**Background**

Builders of fixtures and small machines need a short, strong linear actuator that clamps, presses, stops and ejects without its tool turning. We sell pneumatic components from a catalogue and lack a compact double-acting, non-rotating cylinder of 63 mm bore and 40 mm stroke. Customers bolt it in, connect air and expect no upkeep. It is a middle-priced product.

**Goals**

- Thrust of 1,964 N at 6.3 bar and 3,117 N at 10 bar in theory; 1,310 N usable at 6 bar in slow work.
- Speed up to 500 mm/s. It must stop its own tool at both ends.
- Carry a 10 kg tool with the stroke level and the tool's centre of mass up to 50 mm ahead of the tool face. At full stroke the face may drop 0.2 mm at most.
- While pressing, resist 3 N·m about the stroke axis and turn no more than 0.2° either way.
- Let customers' magnetic switches, which need 2.8 mT, sense the position from outside.

**Constraints**

- 1,500 a year.
- Retracted length up to 120 mm, cross-section within 100 x 100 mm, mass up to 1.5 kg.
- Filtered, unlubricated air at 1 to 10 bar; -10 to +60 °C.
- Two G 1/8 ports (ISO 228) on one side, for stud ends to ISO 1179.
- Mounting from either end by two M10 screws at opposite corners of a 62 mm square, or by M8 screws passed right through.
- Tool face: two M6 threads and two 6 mm dowel holes, alternating on a 50 mm circle.
- Our shop turns, mills, grinds, presses and assembles. Regular suppliers cast, extrude, mould, bend sheet, heat-treat and plate, and stock seals, bearings and fasteners.

**Design reasoning**

**What the loads come to**

A 63 mm piston has 3,117 mm², which gives the rated thrusts. With 30% lost to friction and back pressure, 0.7 x 0.6 MPa x 3,117 mm² leaves 1,310 N.

The end stop is the hard case. Tool and moving parts, 10.5 kg at 0.5 m/s, carry 1.3 J. If nothing throttles the exhaust at 10 bar, the full thrust pushes on as well. With 1.4 mm of buffer squeeze, the energy is 1.3 J + 3,117 N x 1.4 mm = 5.7 J, so a linear spring would peak at 8.1 kN. Rubber stiffens, so I design for 9.2 kN, an estimate to be tested.

**Fitting guides into the section**

The four corners of the 62 mm square decide the layout. Two diagonal corners take the mounting screws, and the other two take guide rods.

Guides level with the bore, left and right of it, lose: a 73 mm barrel with a 15 mm bush in 2 mm walls on each side is 73 + 2 x 19 = 111 mm wide, over the 100 mm limit. A non-round piston rod would stop rotation, but 3 N·m at 8 mm radius is 375 N on its bearing, and it is hard to seal. Two rods 87.7 mm apart take 34 N each.

The body is 80 mm square. A 15 mm bush on the hole square leaves 1.5 mm to the flank. An 18 mm bush, for a thicker rod, would leave nothing, so the guide rods are 12 mm.

**Holding the tool level**

Each guide rod carries 49 N. At full stroke the tool's centre of mass is 116 mm ahead of the body. Two sintered bronze bushes, each 16 mm long, span a 35 mm base with a 3 mm grease room between them. About the middle of that base the moment is 49 N x 133.5 mm, which gives 2.8 MPa at the bush edge. At 0.5 m/s that is 1.4 MPa·m/s, against 1.8 for the bronze.

A single 16 mm bush would see about 12 MPa and fail. A single guide rod would double the 1.4 and fail too.

With 0.04 mm play, the tool face drops 0.02 + 66 x 0.04/35 = 0.10 mm. Rod bending, within the bushes and ahead of them, adds about 0.07 mm. The rods are ground stainless 303, and bending stress at the front bush is 49 N x 116 mm / 170 mm³ = 33 MPa.

**Stopping in a short length**

Air cushions need spears and pockets. Even 10 mm for them at each end would make the cylinder 125 mm long. Instead, each face of the piston carries a 6 mm polyurethane buffer that stands 2 mm proud. The same moulding snaps into a pocket at the rear and onto a nose at the front. Radial gaps let air reach the whole face when a stroke begins.

**A blind body and one cover**

A hollow extrusion would save chips but need a second cover, seal and fastening. I take a solid 6063-T6 extrusion and bore it from the front, leaving a 6 mm floor. At 10 bar the floor sees 0.75 x 1 MPa x (31.5/6)² = 21 MPa. The end blow raises its R2 corner to an estimated 110 MPa, against 170 MPa yield.

The body holds 236 cm³ of metal, so 0.64 kg in aluminium. In steel it would weigh 1.85 kg, over the limit for the whole cylinder.

Screws for a front cover have no room: the corners are taken, and the 8.5 mm flank wall leaves 1.75 mm each side of an M5. A DIN 472 retaining ring holds the turned 6061-T6 cover. Its groove wall bears 9.2 kN on about 290 mm², or 32 MPa; the notch at its root sees an estimated 136 MPa, still to be tested. The groove passes 1.34 mm from the corner bores, but this thin wall lies outside the cover seal and holds no pressure.

**Piston, rod and magnet**

The 6061-T6 piston is 62.3 mm in diameter and touches the bore only through an acetal guide ring and an NBR seal. A ring magnet sits inside the skirt under the guide ring, which saves length. A turned holder traps it and carries the rear buffer.

The 16 mm stainless rod pushes and is pushed through its shoulder. One M8 screw clamps holder, piston and rod. At the outward stop the tool pulls on it with 9.2 - 3.1 = 6.1 kN. At 12 N·m the screw holds about 12/(0.2 x 0.008) = 7.5 kN, so the joint should stay closed, but the margin is thin: torque scatter of a quarter could open it. The tightening torque and shoulder stress must be reworked, then tested. The M8 screw in the plate sees the same pull. In the inward blow, preload and tool together put about 13.6 kN on the 75 mm² shoulder: 180 MPa, against 240 MPa yield.

**Air past the seals**

Both G 1/8 ports sit on a rib, each with a 4 mm airway. At 0.5 m/s the air in it moves at 0.5 x 3,117/12.6 = 124 m/s, well below sonic. The rear airway opens just above the floor. The front one opens into a 65 mm relief, wider than the free piston seal at 64.4 mm, so the seal never rubs over a drilled edge.

**Front plate and gap**

The plate is 10 mm of 6061-T6, with two corners cut away to free the mounting screws. The guide rods locate it, and the piston rod has a loose seat so that the three rods don't fight. A 16 mm gap behind the plate gives spanners access to the rod flats. All screw heads lie below the tool face.

**Making 1,500 a year**

The extrusion gives rib and grooves along the whole length, so the body needs milling only from the rear, top and front. The bore is honed and hard-anodised. Cover, piston, holder and rods are turned from bar, and the running faces of the rods are ground. The plate is milled. The buffers repay a small injection mould. Bushes, seals, guide ring, magnet, retaining ring and screws are bought.

**Assembly and service**

1. Press the four guide bushes into the body.
2. Build the piston group, grease it and slide it in past 30° lead-ins.
3. Fit the cover with its bush and seal, then the retaining ring.
4. Insert the guide rods, set the plate on them and tighten its three screws, each against a spanner on its rod.
5. Stroke by hand, proof-test at 15 bar and check for leaks.

Removing the plate, guide rods and retaining ring opens the cylinder for new seals. It carries no cables; hose fittings screw into the ports.

**Check against the brief**

- Theoretical thrust: met, 1,964 and 3,117 N outward. Inward the rod takes 6.5% of the area.
- Usable thrust, 1,310 N: to be tested, since the 30% for losses is an allowance.
- Speed, 500 mm/s: to be tested.
- Stopping the tool: to be tested. The stress peaks have no fatigue proof, so external stops are advisable for long life at full load, which falls short of the brief. A fatigue sum must come before release; if it fails, the 15 mm of spare length allows a thicker floor and longer buffers. The valve should throttle the exhaust.
- Tool drop: shown on nominal play only, 0.17 mm of the 0.2 mm allowed at full stroke. The margin is thin: the play in the bushes must stay within 0.05 mm, so fits and wear have to be settled first.
- Turning: met if that play is kept. At full stroke the plate can shift 0.02 + 56 x 0.04/35 = 0.084 mm at each guide rod, which at 43.8 mm radius is 0.11°, and rod bending adds 0.02°. At 0.05 mm play the total is 0.16°, against 0.2°.
- Switch field: to be tested; I expect 5 mT in the grooves. The grooves are open, so a switch needs its own bracket.
- Size: met, 105 mm long of 120, and 80 x 88 mm of 100 x 100.
- Mass: met, about 1.3 kg of 1.5.
- Air range and temperature: to be tested. The seals and grease are chosen for them.
- Ports, mounting and tool face: met, with two G 1/8 on the rib, M10 at both ends with 8.5 mm cores for M8, and M6 and 6 mm holes alternating on 50 mm.
- Volume: not shown. Machine hours must be worked out, and honing, which is in neither our shop's nor our regular suppliers' range, needs a source.
- No upkeep: open. The grease is meant for life, but wear needs an endurance test, to a life the buyer has yet to name.
- Price level: not costed.

Two hazards stay open. The gap behind the plate can trap fingers, so the host machine must guard it. Nothing holds the rod when air is lost, so a hanging tool could drop or clamped work come loose; the host machine must secure both. Whether customers can be asked for this is a question to the buyer; if not, the cylinder needs a guard and a rod lock.

design.py (build123d, millimetres) builds the pieces and their assembly, and ends with product, the parts list, where each made piece names the folder of its shop programs. Its other words: bodies: what moves as one, the first standing still; joins: how the copies of a body hold; joints: a tree, each at 0 in the pose drawn; flexible: thin and springy; stops: copies that meet at the end of a range; order: each copy with the way it comes from, and how far; show: about six seconds of the product at work; stands: false if it is held, hung or bolted down; mounted: what a wall, door or bench holds; carries: the load of its use; yearly: how many are made in a year; spec: the ratings, loads, sizes and flows of such a product; drives: what moves each axis; tools: tool points with their payload.

FILE: design.py
"""Short-stroke pneumatic cylinder, double-acting and non-rotating, bore 63, stroke 40, retracted.

Every piece has its axis along z, pointing the way the rod runs out; the ports face +y.
"""
from math import cos, radians, sin, sqrt, tan

from build123d import *


BORE = 63
STROKE = 40
EDGE = 0.3  # edge break
LEAD = 0.5  # lead-in of seats and spigots
SEAL_LEAD_ANGLE = 30  # lead-in that a seal passes
SEAL_LEAD_RUN = 1 / tan(radians(SEAL_LEAD_ANGLE))  # its length for each millimetre of rise
SEAL_LEAD_LENGTH = LEAD * SEAL_LEAD_RUN
RUNNING_PLAY = 0.04  # off the rods
PRESS = 0.04  # oversize of the bushes
TAP_DRILL = {6: 5, 8: 6.8, 10: 8.5}
PITCH = {6: 1, 8: 1.25, 10: 1.5}
TAP_LEAD = 2.5  # pitches of unfinished thread behind a tap's tip
CLEARANCE_HOLE = {6: 6.6, 8: 9}
DRILL_POINT = 140

# Body: extruded profile
WIDTH = 80
LENGTH = 79
CORNER_R = 7
RIB_TOP = 48  # above the axis
RIB_LEAN = 6
RIB_R = 0.5
GROOVE_PITCH = 32.5
GROOVE_R = 4
GROOVE_DEPTH = 3
GROOVE_LIP_R = 1

# Body: corner holes
HOLE_SQUARE = 62
GUIDE_AT = [(-HOLE_SQUARE / 2, HOLE_SQUARE / 2), (HOLE_SQUARE / 2, -HOLE_SQUARE / 2)]
MOUNT_AT = [(-x, y) for x, y in GUIDE_AT]
GUIDE_HOLE_D = 13.7
MOUNT_THREAD = 10  # M10; its core passes an M8 screw
MOUNT_THREAD_LENGTH = 18
MOUNT_SINK_D = 15
MOUNT_SINK_DEPTH = 8.5  # the same at the front end

# Body: ports G 1/8 (ISO 228-1) for stud ends to ISO 1179
PORT_D = 9.728
PORT_PITCH = 0.907
PORT_CORE_D = 8.8
PORT_THREAD_LENGTH = 8.5  # of full thread, for a stud 8 long
PORT_TAP_DEPTH = PORT_THREAD_LENGTH + TAP_LEAD * PORT_PITCH
PORT_DEPTH = 12.2
PORT_Z = [10, LENGTH - 13]  # the front one stands further in, behind the retaining ring
SPOT_D = 15.5
SPOT_DEPTH = 0.4
AIRWAY_D = 4
AIRWAY_DEPTH = 19
AIRWAY_OFFSET = [1.8, 2.2]  # toward the rear: one opens just above the floor, the other in the relief
AIRWAY_Z = [z - offset for z, offset in zip(PORT_Z, AIRWAY_OFFSET)]

# Body: bore, relief, cover seat and groove for a retaining ring DIN 472 67 x 2.5
FLOOR = 6
FLOOR_R = 2  # eases the corner that the rear buffer's blow bends; the piston's rim stays above it
RELIEF_D = 65  # wider than the unsqueezed piston seal (64.4), which passes the front airway without touching it
RELIEF_LENGTH = 4.7
BORE_LEAD = (RELIEF_D - BORE) / 2
SEAT_D = 66
SEAT_LEAD = 0.4  # opens to the free size of the cover O-ring
ENTRY_D = 67  # wider than both seals, which pass the ring groove without touching its edges
RING_LIP = 4.5  # the edge margin n of DIN 472
RING_GROOVE_D = 70
RING_GROOVE_W = 2.65
RING_T = 2.5
RING_BACK = 6  # radial width opposite the gap
RING_TIP = 3.5  # radial width at the lugs
RING_LUG_D = 7.7
RING_EYE_D = 3
RING_GAP_ANGLE = 18  # from the middle of the gap to each eye: the ring closes far enough to enter

# Bushes: sintered ISO 2795 12 x 15 x 16, wrapped ISO 3547 16 x 18 x 10
GUIDE_D = 12
GUIDE_BUSH_D = 15
GUIDE_BUSH_LENGTH = 16  # two on each rod, with a grease room between them
GUIDE_BASE = 35  # over both bushes; the rod still fills them at full stroke
ROD_D = 16
ROD_BUSH_D = 18
ROD_BUSH_LENGTH = 10

# Front cover, from its inner face
COVER_D = SEAT_D - 0.1
COVER_STEP_EDGE = 0.1  # small, so that the flange bears on the narrow step
COVER_CONE_D = 48  # backs the face that the buffer strikes, and clears the lugs of the closed ring
COVER_CONE_H = 11
COVER_BLEND_R = 4  # at both ends of the cone
COVER_BOSS_D = 30
COVER_H = 17
COVER_THROAT_D = 16.5
COVER_CORD = 1.5  # O-ring 63 x 1.5
COVER_GROOVE_D = 63.7
COVER_GROOVE_W = 2
COVER_GROOVE_Z = 0.8  # near the inner face, which leaves the thick land to bear on the retaining ring
ROD_SEAL_D = 22  # housing of a seal and wiper 16 x 22
ROD_SEAL_W = 4.5
WIPER_LIP_D = 19.5
WIPER_LIP_T = 1.3
ROD_SEAL_Z = COVER_H - WIPER_LIP_T - ROD_SEAL_W
LIP_PRELOAD = 0.35  # how far a free sealing lip stands past the face it seals on

# Buffers of polyurethane, 92 Shore A: the outer bead snaps into the magnet holder, the inner one onto the nose of the piston
BUFFER_D = 42
BUFFER_BORE = 24
BUFFER_T = 6
BUFFER_PROUD = 2  # the hardest rated blow takes 1.4 of it
BUFFER_TAPER = 0.5  # of each flank, as draft and as room to bulge
BUFFER_BEAD_T = 1.8  # half round
BUFFER_GAPS = 6  # let air reach the whole face
BUFFER_GAP_W = 2.5
BUFFER_GAP_DEPTH = 1.5
POCKET_DEPTH = BUFFER_T - BUFFER_PROUD
UNDERCUT_W = BUFFER_BEAD_T + 0.2
UNDERCUT_D = BUFFER_D + UNDERCUT_W

# Magnet holder, from its rear face
MAGNET_D = 57
MAGNET_BORE = 47
MAGNET_T = 4
HOLDER_FLANGE_T = 1.5
MAGNET_ROOM = MAGNET_T + 0.2  # the magnet is trapped, not squeezed
HUB_D = MAGNET_BORE - 0.2  # the hub carries the magnet and centres in the piston
HUB_PLAY = 0.06
HUB_DEPTH = 1.2  # its whole face bears on the piston, under both the screw and the buffer
HOLDER_H = HOLDER_FLANGE_T + MAGNET_ROOM + HUB_DEPTH

# Piston, from its rear face
PISTON_D = 62.3
PISTON_T = 10.8  # of the rim
PISTON_H = PISTON_T + POCKET_DEPTH  # over the nose
PISTON_LAND = 1
SKIRT_BORE = MAGNET_D + 0.2  # the magnet lies inside the skirt that carries the guide ring
BAND_GROOVE_D = 60  # guide ring 63 x 60 x 4
BAND_W = 4
BAND_GROOVE_W = BAND_W + 0.1
BAND_SLIT = 2
SEAL_GROOVE_D = 53  # piston seal 63 x 53 x 3.2
SEAL_W = 3.2
SEAL_GROOVE_W = SEAL_W + 0.3
SEAL_GROOVE_Z = 2 * PISTON_LAND + BAND_GROOVE_W
SPIGOT_D = 12
SPIGOT_LENGTH = 5.5
SPIGOT_SEAT_DEPTH = SPIGOT_LENGTH + 0.3  # the rod bears by its shoulder
SPIGOT_CORD = 1.5  # O-ring 12 x 1.5
SPIGOT_GROOVE_D = 14.4
SPIGOT_GROOVE_W = 2
SPIGOT_LAND = 2  # between the rod's shoulder and the O-ring
SPIGOT_GROOVE_Z = PISTON_H - SPIGOT_LAND - SPIGOT_GROOVE_W

# Screws: low socket heads DIN 7984, fitted with threadlocker; M8 at 12 N m, M6 at 5 N m
ROD_THREAD = 8
GUIDE_THREAD = 6
SCREW_LENGTH = 16
HEAD = {6: (10, 4, 4), 8: (13, 5, 5)}  # diameter, height, key
SINK_D = {6: 11, 8: 15}
SINK_DEPTH = {size: head[1] + 0.3 for size, head in HEAD.items()}
ROD_TAP_DEPTH = 18  # to the tap's tip, in all three rods
ROD_DRILL_DEPTH = 22

# Front plate
GAP = 16  # from the body, retracted
PLATE_T = 10
PLATE_W = WIDTH - 0.5  # stays inside the body's flanks at the extrusion's tolerance
PLATE_R = 6
PLATE_WAIST = 64  # across the two cut corners, which leave the mounting screws free
ROD_SEAT_DEPTH = 1.5
ROD_SEAT_D = ROD_D + 0.2  # the guide rods locate the plate, the piston rod finds its own place
GUIDE_SEAT_DEPTH = 3
GUIDE_SEAT_CHAMFER = 0.7
TOOL_CIRCLE = 50  # 35.4 square
TOOL_THREAD = 6
TOOL_PIN_D = 6  # reamed H7 for dowels ISO 8734 6 m6
TOOL_OFFSET = TOOL_CIRCLE / 2 * cos(radians(45))
TOOL_THREAD_AT = [(TOOL_OFFSET, TOOL_OFFSET), (-TOOL_OFFSET, -TOOL_OFFSET)]
TOOL_PIN_AT = [(-x, y) for x, y in TOOL_THREAD_AT]

# Places along the axis, from the rear face
HOLDER_Z = FLOOR + BUFFER_PROUD
PISTON_Z = HOLDER_Z + HOLDER_FLANGE_T
SHOULDER_Z = PISTON_Z + PISTON_H
COVER_Z = SHOULDER_Z + BUFFER_PROUD + STROKE
RELIEF_Z = COVER_Z - RELIEF_LENGTH
RING_Z = LENGTH - RING_LIP - RING_GROOVE_W
COVER_FLANGE_T = RING_Z - COVER_Z
GUIDE_BUSH_Z = [LENGTH - GUIDE_BASE, LENGTH - GUIDE_BUSH_LENGTH]
PLATE_Z = LENGTH + GAP
ROD_END_Z = PLATE_Z + ROD_SEAT_DEPTH
TOOL_Z = PLATE_Z + PLATE_T

# Rods
ROD_LENGTH = ROD_END_Z - SHOULDER_Z + SPIGOT_LENGTH
FLATS = 13  # spanner size
FLATS_LENGTH = 8  # they run out in ramps for the lips of the rod seal
GUIDE_INSET = 2  # of the rod ends from the rear face; more than the buffer gives
GUIDE_LENGTH = PLATE_Z + GUIDE_SEAT_DEPTH - GUIDE_INSET
GUIDE_CHAMFER = 0.8
GUIDE_FLATS = 10  # spanner size
GUIDE_FLATS_LENGTH = 6
GUIDE_FLATS_Z = LENGTH + 3 - GUIDE_INSET  # in the gap behind the plate; they never enter a bush

ON_BASE = (Align.CENTER, Align.CENTER, Align.MIN)


def half_section(*points):
    """Half of a round piece's section, through (diameter, z) points."""
    with BuildSketch(Plane.XZ) as section:
        with BuildLine():
            Polyline(*[(d / 2, z) for d, z in points], close=True)
        make_face()
    return section.sketch


def band(inner, outer, z, width):
    """The section of a ring or groove that starts at z."""
    return half_section((inner, z), (outer, z), (outer, z + width), (inner, z + width))


def rims(part, *places):
    """The circular edges at the (diameter, z) places."""
    return [edge for edge in part.edges().filter_by(GeomType.CIRCLE)
            if any(abs(2 * edge.radius - d) < 0.005 and abs(edge.arc_center.Z - z) < 0.005 for d, z in places)]


def mouth(thread):
    """Diameter of the countersink at a tapped hole."""
    return thread + 0.4


def point_length(d):
    return d / 2 / tan(radians(DRILL_POINT / 2))


def tapped_end(thread, z, way):
    """Section of the blind tapped hole in a rod's end at z; way is +1 or -1 into the rod."""
    core = TAP_DRILL[thread]
    steps = [(0, 0), (mouth(thread), 0), (thread, (mouth(thread) - thread) / 2), (thread, ROD_TAP_DEPTH),
             (core, ROD_TAP_DEPTH), (core, ROD_DRILL_DEPTH), (0, ROD_DRILL_DEPTH + point_length(core))]
    return half_section(*[(d, z + way * depth) for d, depth in steps])


def body_profile():
    """The extrusion: a square with a port rib and four round grooves."""
    half, groove_x = WIDTH / 2, GROOVE_PITCH / 2
    bottom = half - GROOVE_DEPTH
    lip = sqrt(GROOVE_R**2 - (GROOVE_R - GROOVE_DEPTH) ** 2)
    lean = radians(RIB_LEAN)
    rib_foot = (groove_x - GROOVE_R * cos(lean), bottom + GROOVE_R * (1 - sin(lean)))
    rib_corner = (rib_foot[0] - (RIB_TOP - rib_foot[1]) * tan(lean), RIB_TOP)
    with BuildSketch() as profile:
        with BuildLine():
            Line((0, -half), (groove_x - lip, -half))
            ThreePointArc((groove_x - lip, -half), (groove_x, -bottom), (groove_x + lip, -half))
            Polyline((groove_x + lip, -half), (half, -half), (half, half), (groove_x + lip, half))
            ThreePointArc((groove_x + lip, half), (groove_x, bottom), rib_foot)
            Polyline(rib_foot, rib_corner, (0, RIB_TOP), (0, -half))
        make_face()
        mirror(about=Plane.YZ)
        fillet([v for v in profile.vertices() if abs(abs(v.X) - half) < 0.01], CORNER_R)
        fillet([v for v in profile.vertices() if abs(abs(abs(v.X) - groove_x) - lip) < 0.001], GROOVE_LIP_R)
        fillet(profile.vertices().group_by(Axis.Y)[-1], RIB_R)
    return profile.sketch


def make_body():
    rear, front = Plane.XY.rotated((0, 180, 0)), Plane.XY.offset(LENGTH)
    spot_face = Plane(origin=(0, RIB_TOP - SPOT_DEPTH, 0), x_dir=(0, 0, 1), z_dir=(0, 1, 0))
    with BuildPart() as body:
        extrude(body_profile(), LENGTH)
        ends = body.edges().group_by(Axis.Z)
        chamfer(ends[0] + ends[-1], EDGE)
        # blind bore, relief, cover seat and entry, with their lead-ins
        revolve(band(0, RELIEF_D, RELIEF_Z, RELIEF_LENGTH), Axis.Z, mode=Mode.SUBTRACT)
        for d, start, end, lead in ((BORE, FLOOR, RELIEF_Z, BORE_LEAD), (SEAT_D, COVER_Z, RING_Z, SEAT_LEAD), (ENTRY_D, RING_Z, LENGTH, LEAD)):
            revolve(half_section((0, start), (d, start), (d, end - lead * SEAL_LEAD_RUN), (d + 2 * lead, end), (0, end)), Axis.Z, mode=Mode.SUBTRACT)
        fillet(rims(body, (BORE, FLOOR)), FLOOR_R)
        revolve(band(BORE, RING_GROOVE_D, RING_Z, RING_GROOVE_W), Axis.Z, mode=Mode.SUBTRACT)
        # guide holes, with the bush seats at the front
        with Locations(front), Locations(*GUIDE_AT):
            CounterBoreHole(GUIDE_HOLE_D / 2, GUIDE_BUSH_D / 2, GUIDE_BASE)
        # mounting holes, counterbored and tapped from both ends
        for face, places in ((front, MOUNT_AT), (rear, [(-x, y) for x, y in MOUNT_AT])):
            with Locations(face), Locations(*places):
                CounterBoreHole(TAP_DRILL[MOUNT_THREAD] / 2, MOUNT_SINK_D / 2, MOUNT_SINK_DEPTH)
                with Locations((0, 0, -MOUNT_SINK_DEPTH)):
                    CounterSinkHole(MOUNT_THREAD / 2, mouth(MOUNT_THREAD) / 2, MOUNT_THREAD_LENGTH, 90)
        chamfer(rims(body, (GUIDE_HOLE_D, 0), (GUIDE_BUSH_D, LENGTH), (MOUNT_SINK_D, 0), (MOUNT_SINK_D, LENGTH)), EDGE)
        # ports and their airways
        with Locations(spot_face):
            with Locations(*[(z, 0) for z in PORT_Z]):
                Cylinder(SPOT_D / 2, SPOT_DEPTH, align=ON_BASE, mode=Mode.SUBTRACT)
                CounterSinkHole(PORT_D / 2, mouth(PORT_D) / 2, PORT_TAP_DEPTH, 90)
                Hole(PORT_CORE_D / 2, PORT_DEPTH)
            with Locations(*[(z, 0) for z in AIRWAY_Z]):
                Hole(AIRWAY_D / 2, AIRWAY_DEPTH)
    return body.part


def make_front_cover():
    with BuildPart() as cover:
        revolve(half_section((COVER_THROAT_D, 0), (COVER_D, 0), (COVER_D, COVER_FLANGE_T), (COVER_CONE_D, COVER_FLANGE_T),
                             (COVER_BOSS_D, COVER_CONE_H), (COVER_BOSS_D, COVER_H), (COVER_THROAT_D, COVER_H)), Axis.Z)
        fillet(rims(cover, (COVER_CONE_D, COVER_FLANGE_T), (COVER_BOSS_D, COVER_CONE_H)), COVER_BLEND_R)
        revolve(band(COVER_GROOVE_D, SEAT_D, COVER_GROOVE_Z, COVER_GROOVE_W), Axis.Z, mode=Mode.SUBTRACT)
        revolve(band(ROD_D, ROD_BUSH_D, 0, ROD_BUSH_LENGTH), Axis.Z, mode=Mode.SUBTRACT)
        revolve(band(ROD_D, ROD_SEAL_D, ROD_SEAL_Z, ROD_SEAL_W), Axis.Z, mode=Mode.SUBTRACT)
        revolve(band(ROD_D, WIPER_LIP_D, COVER_H - WIPER_LIP_T, WIPER_LIP_T), Axis.Z, mode=Mode.SUBTRACT)
        chamfer(rims(cover, (COVER_BOSS_D, COVER_H), (ROD_BUSH_D, 0)), LEAD)
        chamfer(rims(cover, (COVER_D, COVER_FLANGE_T), (WIPER_LIP_D, COVER_H)), EDGE)
        chamfer(rims(cover, (COVER_D, 0)), COVER_STEP_EDGE)
    return cover.part


def make_piston():
    hole = CLEARANCE_HOLE[ROD_THREAD]
    with BuildPart() as piston:
        revolve(half_section((hole, 0), (PISTON_D, 0), (PISTON_D, PISTON_T), (BUFFER_BORE, PISTON_T), (BUFFER_BORE, PISTON_H),
                             (hole, PISTON_H)), Axis.Z)
        revolve(band(BAND_GROOVE_D, BORE, PISTON_LAND, BAND_GROOVE_W), Axis.Z, mode=Mode.SUBTRACT)
        revolve(band(SEAL_GROOVE_D, BORE, SEAL_GROOVE_Z, SEAL_GROOVE_W), Axis.Z, mode=Mode.SUBTRACT)
        # room for the magnet, and the seat of its holder
        revolve(band(0, SKIRT_BORE, 0, MAGNET_ROOM), Axis.Z, mode=Mode.SUBTRACT)
        revolve(band(0, HUB_D, MAGNET_ROOM, HUB_DEPTH), Axis.Z, mode=Mode.SUBTRACT)
        # seat of the rod, with its O-ring groove
        revolve(band(0, SPIGOT_D, PISTON_H - SPIGOT_SEAT_DEPTH, SPIGOT_SEAT_DEPTH), Axis.Z, mode=Mode.SUBTRACT)
        revolve(band(0, SPIGOT_GROOVE_D, SPIGOT_GROOVE_Z, SPIGOT_GROOVE_W), Axis.Z, mode=Mode.SUBTRACT)
        # round groove at the foot of the nose, for the bead of the buffer
        with Locations((0, 0, PISTON_T + UNDERCUT_W / 2)):
            Torus(BUFFER_BORE / 2, UNDERCUT_W / 2, mode=Mode.SUBTRACT)
        chamfer(rims(piston, (BUFFER_BORE, PISTON_H)), LEAD)
        chamfer(rims(piston, (PISTON_D, 0), (PISTON_D, PISTON_T), (SKIRT_BORE, 0), (HUB_D, MAGNET_ROOM), (SPIGOT_D, PISTON_H)), EDGE)
    return piston.part


def make_magnet_holder():
    hub = HUB_D - HUB_PLAY
    with BuildPart() as holder:
        revolve(half_section((0, 0), (MAGNET_D, 0), (MAGNET_D, HOLDER_FLANGE_T), (hub, HOLDER_FLANGE_T), (hub, HOLDER_H), (0, HOLDER_H)), Axis.Z)
        revolve(band(0, BUFFER_D, 0, POCKET_DEPTH), Axis.Z, mode=Mode.SUBTRACT)
        revolve(band(0, UNDERCUT_D, POCKET_DEPTH - UNDERCUT_W, UNDERCUT_W), Axis.Z, mode=Mode.SUBTRACT)
        with Locations(Rot(180, 0, 0)):
            CounterBoreHole(CLEARANCE_HOLE[ROD_THREAD] / 2, SINK_D[ROD_THREAD] / 2, SINK_DEPTH[ROD_THREAD])
        chamfer(rims(holder, (hub, HOLDER_H), (MAGNET_D, 0), (BUFFER_D, 0), (SINK_D[ROD_THREAD], POCKET_DEPTH)), EDGE)
    return holder.part


def make_piston_rod():
    rod, spigot = ROD_D - RUNNING_PLAY, SPIGOT_D - RUNNING_PLAY
    with BuildPart() as piston_rod:
        revolve(half_section((0, 0), (spigot - 2 * LEAD, 0), (spigot, SEAL_LEAD_LENGTH), (spigot, SPIGOT_LENGTH), (rod, SPIGOT_LENGTH),
                             (rod, ROD_LENGTH - SEAL_LEAD_LENGTH), (rod - 2 * LEAD, ROD_LENGTH), (0, ROD_LENGTH)), Axis.Z)
        revolve(tapped_end(ROD_THREAD, 0, 1), Axis.Z, mode=Mode.SUBTRACT)
        revolve(tapped_end(ROD_THREAD, ROD_LENGTH, -1), Axis.Z, mode=Mode.SUBTRACT)
        flats_end, rise = ROD_LENGTH - FLATS_LENGTH, ROD_D - FLATS
        with BuildSketch(Plane.XZ):
            Polygon((FLATS / 2, ROD_LENGTH), (FLATS / 2, flats_end), (FLATS / 2 + rise, flats_end - rise * SEAL_LEAD_RUN),
                    (FLATS / 2 + rise, ROD_LENGTH), align=None)
            mirror(about=Plane.YZ)
        extrude(amount=ROD_D, both=True, mode=Mode.SUBTRACT)
    return piston_rod.part


def make_guide_rod():
    with BuildPart() as rod:
        Cylinder((GUIDE_D - RUNNING_PLAY) / 2, GUIDE_LENGTH, align=ON_BASE)
        chamfer(rod.edges().sort_by(Axis.Z)[0], GUIDE_CHAMFER)
        chamfer(rod.edges().sort_by(Axis.Z)[-1], EDGE)
        revolve(tapped_end(GUIDE_THREAD, GUIDE_LENGTH, -1), Axis.Z, mode=Mode.SUBTRACT)
        with Locations(*[(side * GUIDE_FLATS, 0, GUIDE_FLATS_Z) for side in (1, -1)]):
            Box(GUIDE_FLATS, GUIDE_D, GUIDE_FLATS_LENGTH, align=ON_BASE, mode=Mode.SUBTRACT)
    return rod.part


def plate_outline():
    """A square that keeps its two guide corners."""
    with BuildSketch() as outline:
        Rectangle(PLATE_W, PLATE_W)
        Rectangle(2 * PLATE_W, PLATE_WAIST, rotation=-45, mode=Mode.INTERSECT)
        fillet(outline.vertices(), PLATE_R)
    return outline.sketch


def make_front_plate():
    tool_face = Plane.XY.offset(PLATE_T)
    with BuildPart() as plate:
        extrude(plate_outline(), PLATE_T)
        faces = plate.edges().group_by(Axis.Z)
        chamfer(faces[0] + faces[-1], EDGE)
        # seats for the three rods
        Cylinder(ROD_SEAT_D / 2, ROD_SEAT_DEPTH, align=ON_BASE, mode=Mode.SUBTRACT)
        with Locations(*GUIDE_AT):
            Cylinder(GUIDE_D / 2, GUIDE_SEAT_DEPTH, align=ON_BASE, mode=Mode.SUBTRACT)
        chamfer(rims(plate, (ROD_SEAT_D, 0)), LEAD)
        chamfer(rims(plate, (GUIDE_D, 0)), GUIDE_SEAT_CHAMFER)
        # their screws, and the holes for the tool
        with Locations(tool_face):
            CounterBoreHole(CLEARANCE_HOLE[ROD_THREAD] / 2, SINK_D[ROD_THREAD] / 2, SINK_DEPTH[ROD_THREAD])
            with Locations(*GUIDE_AT):
                CounterBoreHole(CLEARANCE_HOLE[GUIDE_THREAD] / 2, SINK_D[GUIDE_THREAD] / 2, SINK_DEPTH[GUIDE_THREAD])
            with Locations(*TOOL_THREAD_AT):
                CounterSinkHole(TOOL_THREAD / 2, mouth(TOOL_THREAD) / 2, counter_sink_angle=90)
            with Locations(*TOOL_PIN_AT):
                CounterSinkHole(TOOL_PIN_D / 2, TOOL_PIN_D / 2 + EDGE, counter_sink_angle=90)
        chamfer(rims(plate, (SINK_D[ROD_THREAD], PLATE_T), (SINK_D[GUIDE_THREAD], PLATE_T)), EDGE)
    return plate.part


def make_buffer():
    inner, outer, bead = BUFFER_BORE / 2, BUFFER_D / 2, BUFFER_BEAD_T / 2
    with BuildPart() as buffer:
        with BuildSketch(Plane.XZ) as section:
            with BuildLine():
                Line((inner, 0), (outer, 0))
                ThreePointArc((outer, 0), (outer + bead, bead), (outer, BUFFER_BEAD_T))
                Polyline((outer, BUFFER_BEAD_T), (outer - BUFFER_TAPER, BUFFER_T), (inner + BUFFER_TAPER, BUFFER_T), (inner, BUFFER_BEAD_T))
                ThreePointArc((inner, BUFFER_BEAD_T), (inner - bead, bead), (inner, 0))
            make_face()
            fillet(section.vertices().group_by(Axis.Y)[-1], LEAD)
        revolve(axis=Axis.Z)
        with BuildSketch(Plane.XY.offset(BUFFER_T)):
            with PolarLocations((inner + outer) / 2, BUFFER_GAPS):
                Rectangle(outer - inner + 2, BUFFER_GAP_W)
        extrude(amount=-BUFFER_GAP_DEPTH, mode=Mode.SUBTRACT)
    return buffer.part


# Bought parts: seals are drawn with their lips free, bushes with their bores as sized after pressing


def bush(bore, outer, length):
    with BuildPart() as sleeve:
        revolve(band(bore, outer + PRESS, 0, length), Axis.Z)
        chamfer(rims(sleeve, (outer + PRESS, 0), (outer + PRESS, length), (bore, 0), (bore, length)), EDGE)
    return sleeve.part


def make_guide_bush():
    return bush(GUIDE_D, GUIDE_BUSH_D, GUIDE_BUSH_LENGTH)


def make_rod_bush():
    return bush(ROD_D, ROD_BUSH_D, ROD_BUSH_LENGTH)


def o_ring(bore, cord):
    with BuildPart() as ring:
        Torus((bore + cord) / 2, cord / 2)
    return ring.part


def make_cover_o_ring():
    return o_ring((COVER_GROOVE_D + SEAT_D) / 2 - COVER_CORD, COVER_CORD)


def make_spigot_o_ring():
    return o_ring((SPIGOT_GROOVE_D + SPIGOT_D) / 2 - SPIGOT_CORD, SPIGOT_CORD)


def make_piston_seal():
    """Double-acting seal: a round bead at the bore and at the groove, joined by a springy web."""
    inner, outer = SEAL_GROOVE_D / 2 - LIP_PRELOAD, BORE / 2 + LIP_PRELOAD
    middle = (inner + outer) / 2
    with BuildPart() as seal:
        with BuildSketch(Plane.XZ):
            with Locations((middle, 0)):
                SlotOverall(outer - inner, SEAL_W)
            with Locations((middle, SEAL_W / 2), (middle, -SEAL_W / 2)):
                Circle(SEAL_W / 4, mode=Mode.SUBTRACT)
        revolve(axis=Axis.Z)
    return seal.part


def make_rod_seal():
    """U-cup that opens toward the pressure, with a wiper lip that looks out through the cover."""
    lip, heel, outer = ROD_D - 2 * LIP_PRELOAD, ROD_D + 0.4, ROD_SEAL_D + 2 * LIP_PRELOAD
    cup, back, tip = (ROD_D + ROD_SEAL_D) / 2, ROD_SEAL_W, ROD_SEAL_W + WIPER_LIP_T
    with BuildPart() as seal:
        revolve(half_section((lip, 0.8), (heel, 0.2), (cup - 1.2, 0.2), (cup, back / 2), (cup + 1.2, 0.2), (ROD_SEAL_D, 0.2),
                             (outer, 0.8), (ROD_SEAL_D, back / 2), (ROD_SEAL_D, back), (WIPER_LIP_D - 0.2, back),
                             (ROD_D + 1, tip), (lip, tip), (heel, back), (heel, back / 2)), Axis.Z)
    return seal.part


def make_guide_ring():
    with BuildPart() as ring:
        revolve(band(BAND_GROOVE_D, BORE - 2 * RUNNING_PLAY, 0, BAND_W), Axis.Z)
        with Locations((BORE / 2, 0, BAND_W / 2)):
            Box(BORE - BAND_GROOVE_D + 2, BAND_SLIT, 3 * BAND_W, rotation=(30, 0, 0), mode=Mode.SUBTRACT)
    return ring.part


def make_magnet():
    with BuildPart() as magnet:
        revolve(band(MAGNET_BORE, MAGNET_D, 0, MAGNET_T), Axis.Z)
        chamfer(rims(magnet, (MAGNET_BORE, 0), (MAGNET_BORE, MAGNET_T)), EDGE)
    return magnet.part


def make_retaining_ring():
    outer = RING_GROOVE_D / 2
    eyes = dict(radius=outer - RING_LUG_D / 2 - LEAD, count=2, start_angle=90 - RING_GAP_ANGLE, angular_range=4 * RING_GAP_ANGLE)
    reach = 2 * outer
    with BuildPart() as ring:
        with BuildSketch():
            Circle(outer)
            with Locations((0, (RING_BACK - RING_TIP) / 2)):
                Circle(outer - (RING_BACK + RING_TIP) / 2, mode=Mode.SUBTRACT)
            Polygon((0, 0), (reach * tan(radians(RING_GAP_ANGLE)), reach), (-reach * tan(radians(RING_GAP_ANGLE)), reach),
                    align=None, mode=Mode.SUBTRACT)
            with PolarLocations(**eyes):
                Circle(RING_LUG_D / 2)
                Circle(RING_EYE_D / 2, mode=Mode.SUBTRACT)
        extrude(amount=RING_T)
    return ring.part


def low_head_screw(thread):
    head_d, head_h, key = HEAD[thread]
    with BuildPart() as screw:
        revolve(half_section((0, -SCREW_LENGTH), (thread, -SCREW_LENGTH), (thread, 0), (head_d, 0), (head_d, head_h), (0, head_h)), Axis.Z)
        chamfer(rims(screw, (head_d, head_h), (thread, -SCREW_LENGTH)), LEAD)
        with BuildSketch(Plane.XY.offset(head_h)):
            RegularPolygon(key / 2, 6, major_radius=False)
        extrude(amount=-0.75 * head_h, mode=Mode.SUBTRACT)
    return screw.part


def make_rod_screw():
    return low_head_screw(ROD_THREAD)


def make_guide_screw():
    return low_head_screw(GUIDE_THREAD)


# The cylinder lies on its underside, with its rear face toward -y.
AXIS = Plane(origin=(0, 0, WIDTH / 2), x_dir=(-1, 0, 0), z_dir=(0, 1, 0)).location
REVERSED = Rot(180, 0, 0)


def at(z, x=0, y=0):
    return AXIS * Pos(x, y, z)


def point(z, x=0, y=0):
    return [round(v, 3) for v in at(z, x, y).position]


if __name__ == "__main__":
    guide_bush, guide_rod, buffer = make_guide_bush(), make_guide_rod(), make_buffer()
    rod_screw, guide_screw = make_rod_screw(), make_guide_screw()
    assembly = Compound(children=[
        at(0) * make_body(),  # Body-1
        *[at(z, x, y) * guide_bush for z in GUIDE_BUSH_Z for x, y in GUIDE_AT],  # Guide bush
        at(COVER_Z) * make_front_cover(),  # Front cover-1
        at(COVER_Z) * make_rod_bush(),  # Rod bush-1
        at(COVER_Z + ROD_SEAL_Z) * make_rod_seal(),  # Rod seal-1
        at(COVER_Z + COVER_GROOVE_Z + COVER_GROOVE_W / 2) * make_cover_o_ring(),  # Cover O-ring-1
        at(RING_Z) * make_retaining_ring(),  # Retaining ring-1
        at(PISTON_Z) * make_piston(),  # Piston-1
        at(PISTON_Z + SEAL_GROOVE_Z + SEAL_GROOVE_W / 2) * make_piston_seal(),  # Piston seal-1
        at(PISTON_Z + PISTON_LAND + (BAND_GROOVE_W - BAND_W) / 2) * make_guide_ring(),  # Guide ring-1
        at(PISTON_Z + SPIGOT_GROOVE_Z + SPIGOT_GROOVE_W / 2) * make_spigot_o_ring(),  # Spigot O-ring-1
        at(HOLDER_Z) * make_magnet_holder(),  # Magnet holder-1
        at(HOLDER_Z + HOLDER_FLANGE_T) * make_magnet(),  # Magnet-1
        at(HOLDER_Z + POCKET_DEPTH) * REVERSED * buffer,  # Buffer-1
        at(PISTON_Z + PISTON_T) * buffer,  # Buffer-2
        at(SHOULDER_Z - SPIGOT_LENGTH) * make_piston_rod(),  # Piston rod-1
        at(HOLDER_Z + SINK_DEPTH[ROD_THREAD]) * REVERSED * rod_screw,  # Rod screw-1
        at(PLATE_Z) * make_front_plate(),  # Front plate-1
        at(TOOL_Z - SINK_DEPTH[ROD_THREAD]) * rod_screw,  # Rod screw-2
        *[at(GUIDE_INSET, x, y) * guide_rod for x, y in GUIDE_AT],  # Guide rod
        *[at(TOOL_Z - SINK_DEPTH[GUIDE_THREAD], x, y) * guide_screw for x, y in GUIDE_AT],  # Guide screw
    ])

FRONT, REAR = [0, 1, 0], [0, -1, 0]
PAYLOAD = 10
WORKING_THRUST = 1310  # N, 70% of the thrust at 6 bar
THRUST = 1964  # N at 6.3 bar
PEAK_THRUST = 3117  # N at 10 bar
END_BLOW = 9200  # N on a buffer that stops the payload from full speed (1.3 J, the most that is permitted) against all of that thrust


def bought_screw(thread, grams):
    return {"bought": f"low head socket screw DIN 7984 M{thread}x{SCREW_LENGTH}", "material": "steel", "finish": "zinc steel", "grams": grams,
            "threads": [{"male": True, "d": thread, "pitch": PITCH[thread], "from": [0, 0, 0], "to": [0, 0, -SCREW_LENGTH]}]}


product = {
    "name": "Short-stroke pneumatic cylinder, non-rotating, bore 63, stroke 40",
    "yearly": 1500,
    "pieces": {
        # The bore is honed to Ra 0.2 and hard-anodised; the outside is clear-anodised
        "Body": {"folder": "body", "material": "aluminium 6063-T6", "finish": "natural anodised aluminium"},
        "Front cover": {"folder": "front_cover", "material": "aluminium 6061-T6", "finish": "natural anodised aluminium"},
        "Piston": {"folder": "piston", "material": "aluminium 6061-T6", "finish": "aluminium"},
        "Magnet holder": {"folder": "magnet_holder", "material": "aluminium 6061-T6", "finish": "aluminium"},
        "Piston rod": {"folder": "piston_rod", "material": "stainless steel 303", "finish": "stainless steel"},
        "Guide rod": {"folder": "guide_rod", "material": "stainless steel 303", "finish": "stainless steel"},
        "Front plate": {"folder": "front_plate", "material": "aluminium 6061-T6", "finish": "natural anodised aluminium"},
        "Buffer": {"folder": "buffer", "material": "TPU", "finish": "black rubber"},
        "Guide bush": {"bought": "sintered bronze bush ISO 2795 12 x 15 x 16", "material": "sintered bronze", "finish": "bronze", "grams": 7},
        "Rod bush": {"bought": "wrapped PTFE-lined bronze bush ISO 3547 16 x 18 x 10", "material": "bronze", "finish": "bronze", "grams": 4},
        "Rod seal": {"bought": "pneumatic rod lip seal with wiper 16 x 22 x 5.6, polyurethane", "material": "TPU", "finish": "#2f7d5b rubber", "grams": 1},
        "Piston seal": {"bought": "double-acting pneumatic piston seal 63 x 53 x 3.2, NBR", "material": "rubber NBR", "finish": "black rubber", "grams": 3},
        "Guide ring": {"bought": "split piston guide ring 63 x 60 x 4, acetal", "material": "acetal (POM)", "finish": "white plastic", "grams": 1.6, "flexible": True},
        "Magnet": {"bought": "bonded NdFeB ring magnet 57 x 47 x 4, axial, Br 0.65 T, epoxy coated",
                   "material": "bonded NdFeB", "finish": "dark grey plastic", "grams": 19},
        "Cover O-ring": {"bought": "ORING 63x1.5", "material": "rubber NBR"},
        "Spigot O-ring": {"bought": "ORING 12x1.5", "material": "rubber NBR"},
        "Retaining ring": {"bought": "internal retaining ring DIN 472 67 x 2.5", "material": "spring steel", "finish": "blackened steel", "grams": 19},
        "Rod screw": bought_screw(ROD_THREAD, 10),
        "Guide screw": bought_screw(GUIDE_THREAD, 5),
    },
    "bodies": {
        "housing": ["Body-1", "Guide bush-1", "Guide bush-2", "Guide bush-3", "Guide bush-4", "Front cover-1", "Rod bush-1", "Rod seal-1",
                    "Cover O-ring-1", "Retaining ring-1"],
        "ram": ["Piston-1", "Piston seal-1", "Guide ring-1", "Spigot O-ring-1", "Magnet holder-1", "Magnet-1", "Buffer-1", "Buffer-2",
                "Piston rod-1", "Rod screw-1", "Front plate-1", "Rod screw-2", "Guide rod-1", "Guide rod-2", "Guide screw-1", "Guide screw-2"],
    },
    "joins": [
        ["Guide bush-1", "Body-1", "press"],
        ["Guide bush-2", "Body-1", "press"],
        ["Guide bush-3", "Body-1", "press"],
        ["Guide bush-4", "Body-1", "press"],
        ["Rod bush-1", "Front cover-1", "press"],
        ["Retaining ring-1", "Body-1", "snap"],  # closed with pliers and let go into its groove
        ["Guide ring-1", "Piston-1", "snap"],  # spread at its slit and let go into its groove
        ["Rod seal-1", "Front cover-1", "snap"],
        ["Buffer-1", "Magnet holder-1", "snap"],
        ["Buffer-2", "Piston-1", "snap"],
    ],
    "joints": [{"name": "stroke", "type": "slide", "on": "housing", "moves": "ram", "at": point(LENGTH), "axis": FRONT, "range": [0, STROKE]}],
    "stops": [{"joint": "stroke", "at": 0, "between": ["Buffer-1", "Body-1"]},
              {"joint": "stroke", "at": STROKE, "between": ["Buffer-2", "Front cover-1"]}],
    # Supply: compressed air, 1 to 10 bar, from the host machine's 5/2 valve. The rear port drives the ram out, the front port in.
    # The cylinder has no electrics. The magnet gives 5 mT in the grooves, for the user's switches (2.8 mT), which need their own bracket.
    # Rated and peak are the outward forces; inward the rod takes 6.5% of the area, leaving 1837 and 2916 N
    "drives": [{"joint": "stroke", "by": ["Body-1", "Piston-1"], "rated": THRUST, "peak": PEAK_THRUST, "speed": 500, "brake": False}],
    "tools": [{"on": "Front plate-1", "at": point(TOOL_Z), "payload_kg": PAYLOAD}],
    "carries": [{"on": ["Front plate-1"], "newtons": round(9.81 * PAYLOAD)}],
    # In use it is bolted to its machine by an end face. That machine also guards the gap behind the plate, which is a finger trap.
    "stands": False,
    "mounted": ["Body-1"],
    # Bore, seals, piston rod and the rooms between the guide bushes get NLGI 2 pneumatic grease (-20 to +80 C), for life.
    "order": [
        {"put": ["Body-1"]},
        {"put": ["Guide bush-1", "Guide bush-2"], "from": FRONT, "travel": 45},  # down to the shoulder
        {"put": ["Guide bush-3", "Guide bush-4"], "from": FRONT, "travel": 25},  # until the mandrel's collar meets the front face
        {"group": "piston", "steps": [
            {"put": ["Piston-1"]},
            {"put": ["Spigot O-ring-1"], "from": FRONT, "travel": 15},
            {"put": ["Piston seal-1"], "from": FRONT, "travel": 15},
            {"put": ["Guide ring-1"], "from": REAR, "travel": 15},
            {"put": ["Buffer-2"], "from": FRONT, "travel": 15},
            {"put": ["Piston rod-1"], "from": FRONT, "travel": 20},
            {"put": ["Magnet-1"], "from": REAR, "travel": 15},
            {"put": ["Magnet holder-1"], "from": REAR, "travel": 20},
            {"put": ["Rod screw-1"], "from": REAR, "travel": 30},
            {"put": ["Buffer-1"], "from": REAR, "travel": 15},
        ]},
        {"put": ["@piston"], "from": FRONT, "travel": 85},
        {"group": "cover", "steps": [
            {"put": ["Front cover-1"]},
            {"put": ["Rod bush-1"], "from": REAR, "travel": 20},
            {"put": ["Rod seal-1"], "from": FRONT, "travel": 15},
            {"put": ["Cover O-ring-1"], "from": REAR, "travel": 20},
        ]},
        {"put": ["@cover"], "from": FRONT, "travel": 40},
        {"put": ["Retaining ring-1"], "from": FRONT, "travel": 30},
        {"put": ["Guide rod-1", "Guide rod-2"], "from": FRONT, "travel": 105},  # their bushes line them up for the plate
        {"put": ["Front plate-1"], "from": FRONT, "travel": 15},
        {"put": ["Guide screw-1", "Guide screw-2"], "from": FRONT, "travel": 30},  # each tightened against a spanner on the rod's flats
        {"put": ["Rod screw-2"], "from": FRONT, "travel": 30},
    ],
    "show": [
        {"move": {"stroke": STROKE}, "seconds": 1.5},
        {"move": {"stroke": STROKE}, "seconds": 0.8},
        {"move": {"stroke": 0}, "seconds": 1.2},
        {"move": {"stroke": 0}, "seconds": 0.5},
        {"move": {"stroke": STROKE}, "seconds": 0.7},
        {"move": {"stroke": STROKE}, "seconds": 0.6},
        {"move": {"stroke": 0}, "seconds": 0.7},
    ],
    "spec": {
        "grams": 1340,
        "size": [WIDTH, TOOL_Z, WIDTH / 2 + RIB_TOP],
        "mates": [["Body-1", "G1/8"], ["Body-1", "M10"], ["Front plate-1", "M6"]],
        "work": [{"drive": "stroke", "by": "fluid", "out": "stroke", "travel": STROKE, "newtons": WORKING_THRUST, "rated": THRUST}],
        "loads": [{"in": "Body-1", "bar": 10}, {"joint": "stroke", "newtons": PEAK_THRUST},
                  {"on": "Front plate-1", "newtons": PEAK_THRUST, "way": REAR, "at": point(TOOL_Z)},
                  {"on": "Front cover-1", "newtons": END_BLOW, "way": FRONT, "at": point(COVER_Z)}],
        # Each flow runs from a port to its chamber, which is a dead end and vents the same way back
        "flows": [{"of": "air", "bar": 10, "in": point(port, y=RIB_TOP - 2), "out": point(z, y=MAGNET_D / 2 - 5), "bore": 3.5}
                  for port, z in zip(PORT_Z, (FLOOR + BUFFER_PROUD / 2, COVER_Z - BUFFER_PROUD / 2))],
    },
}
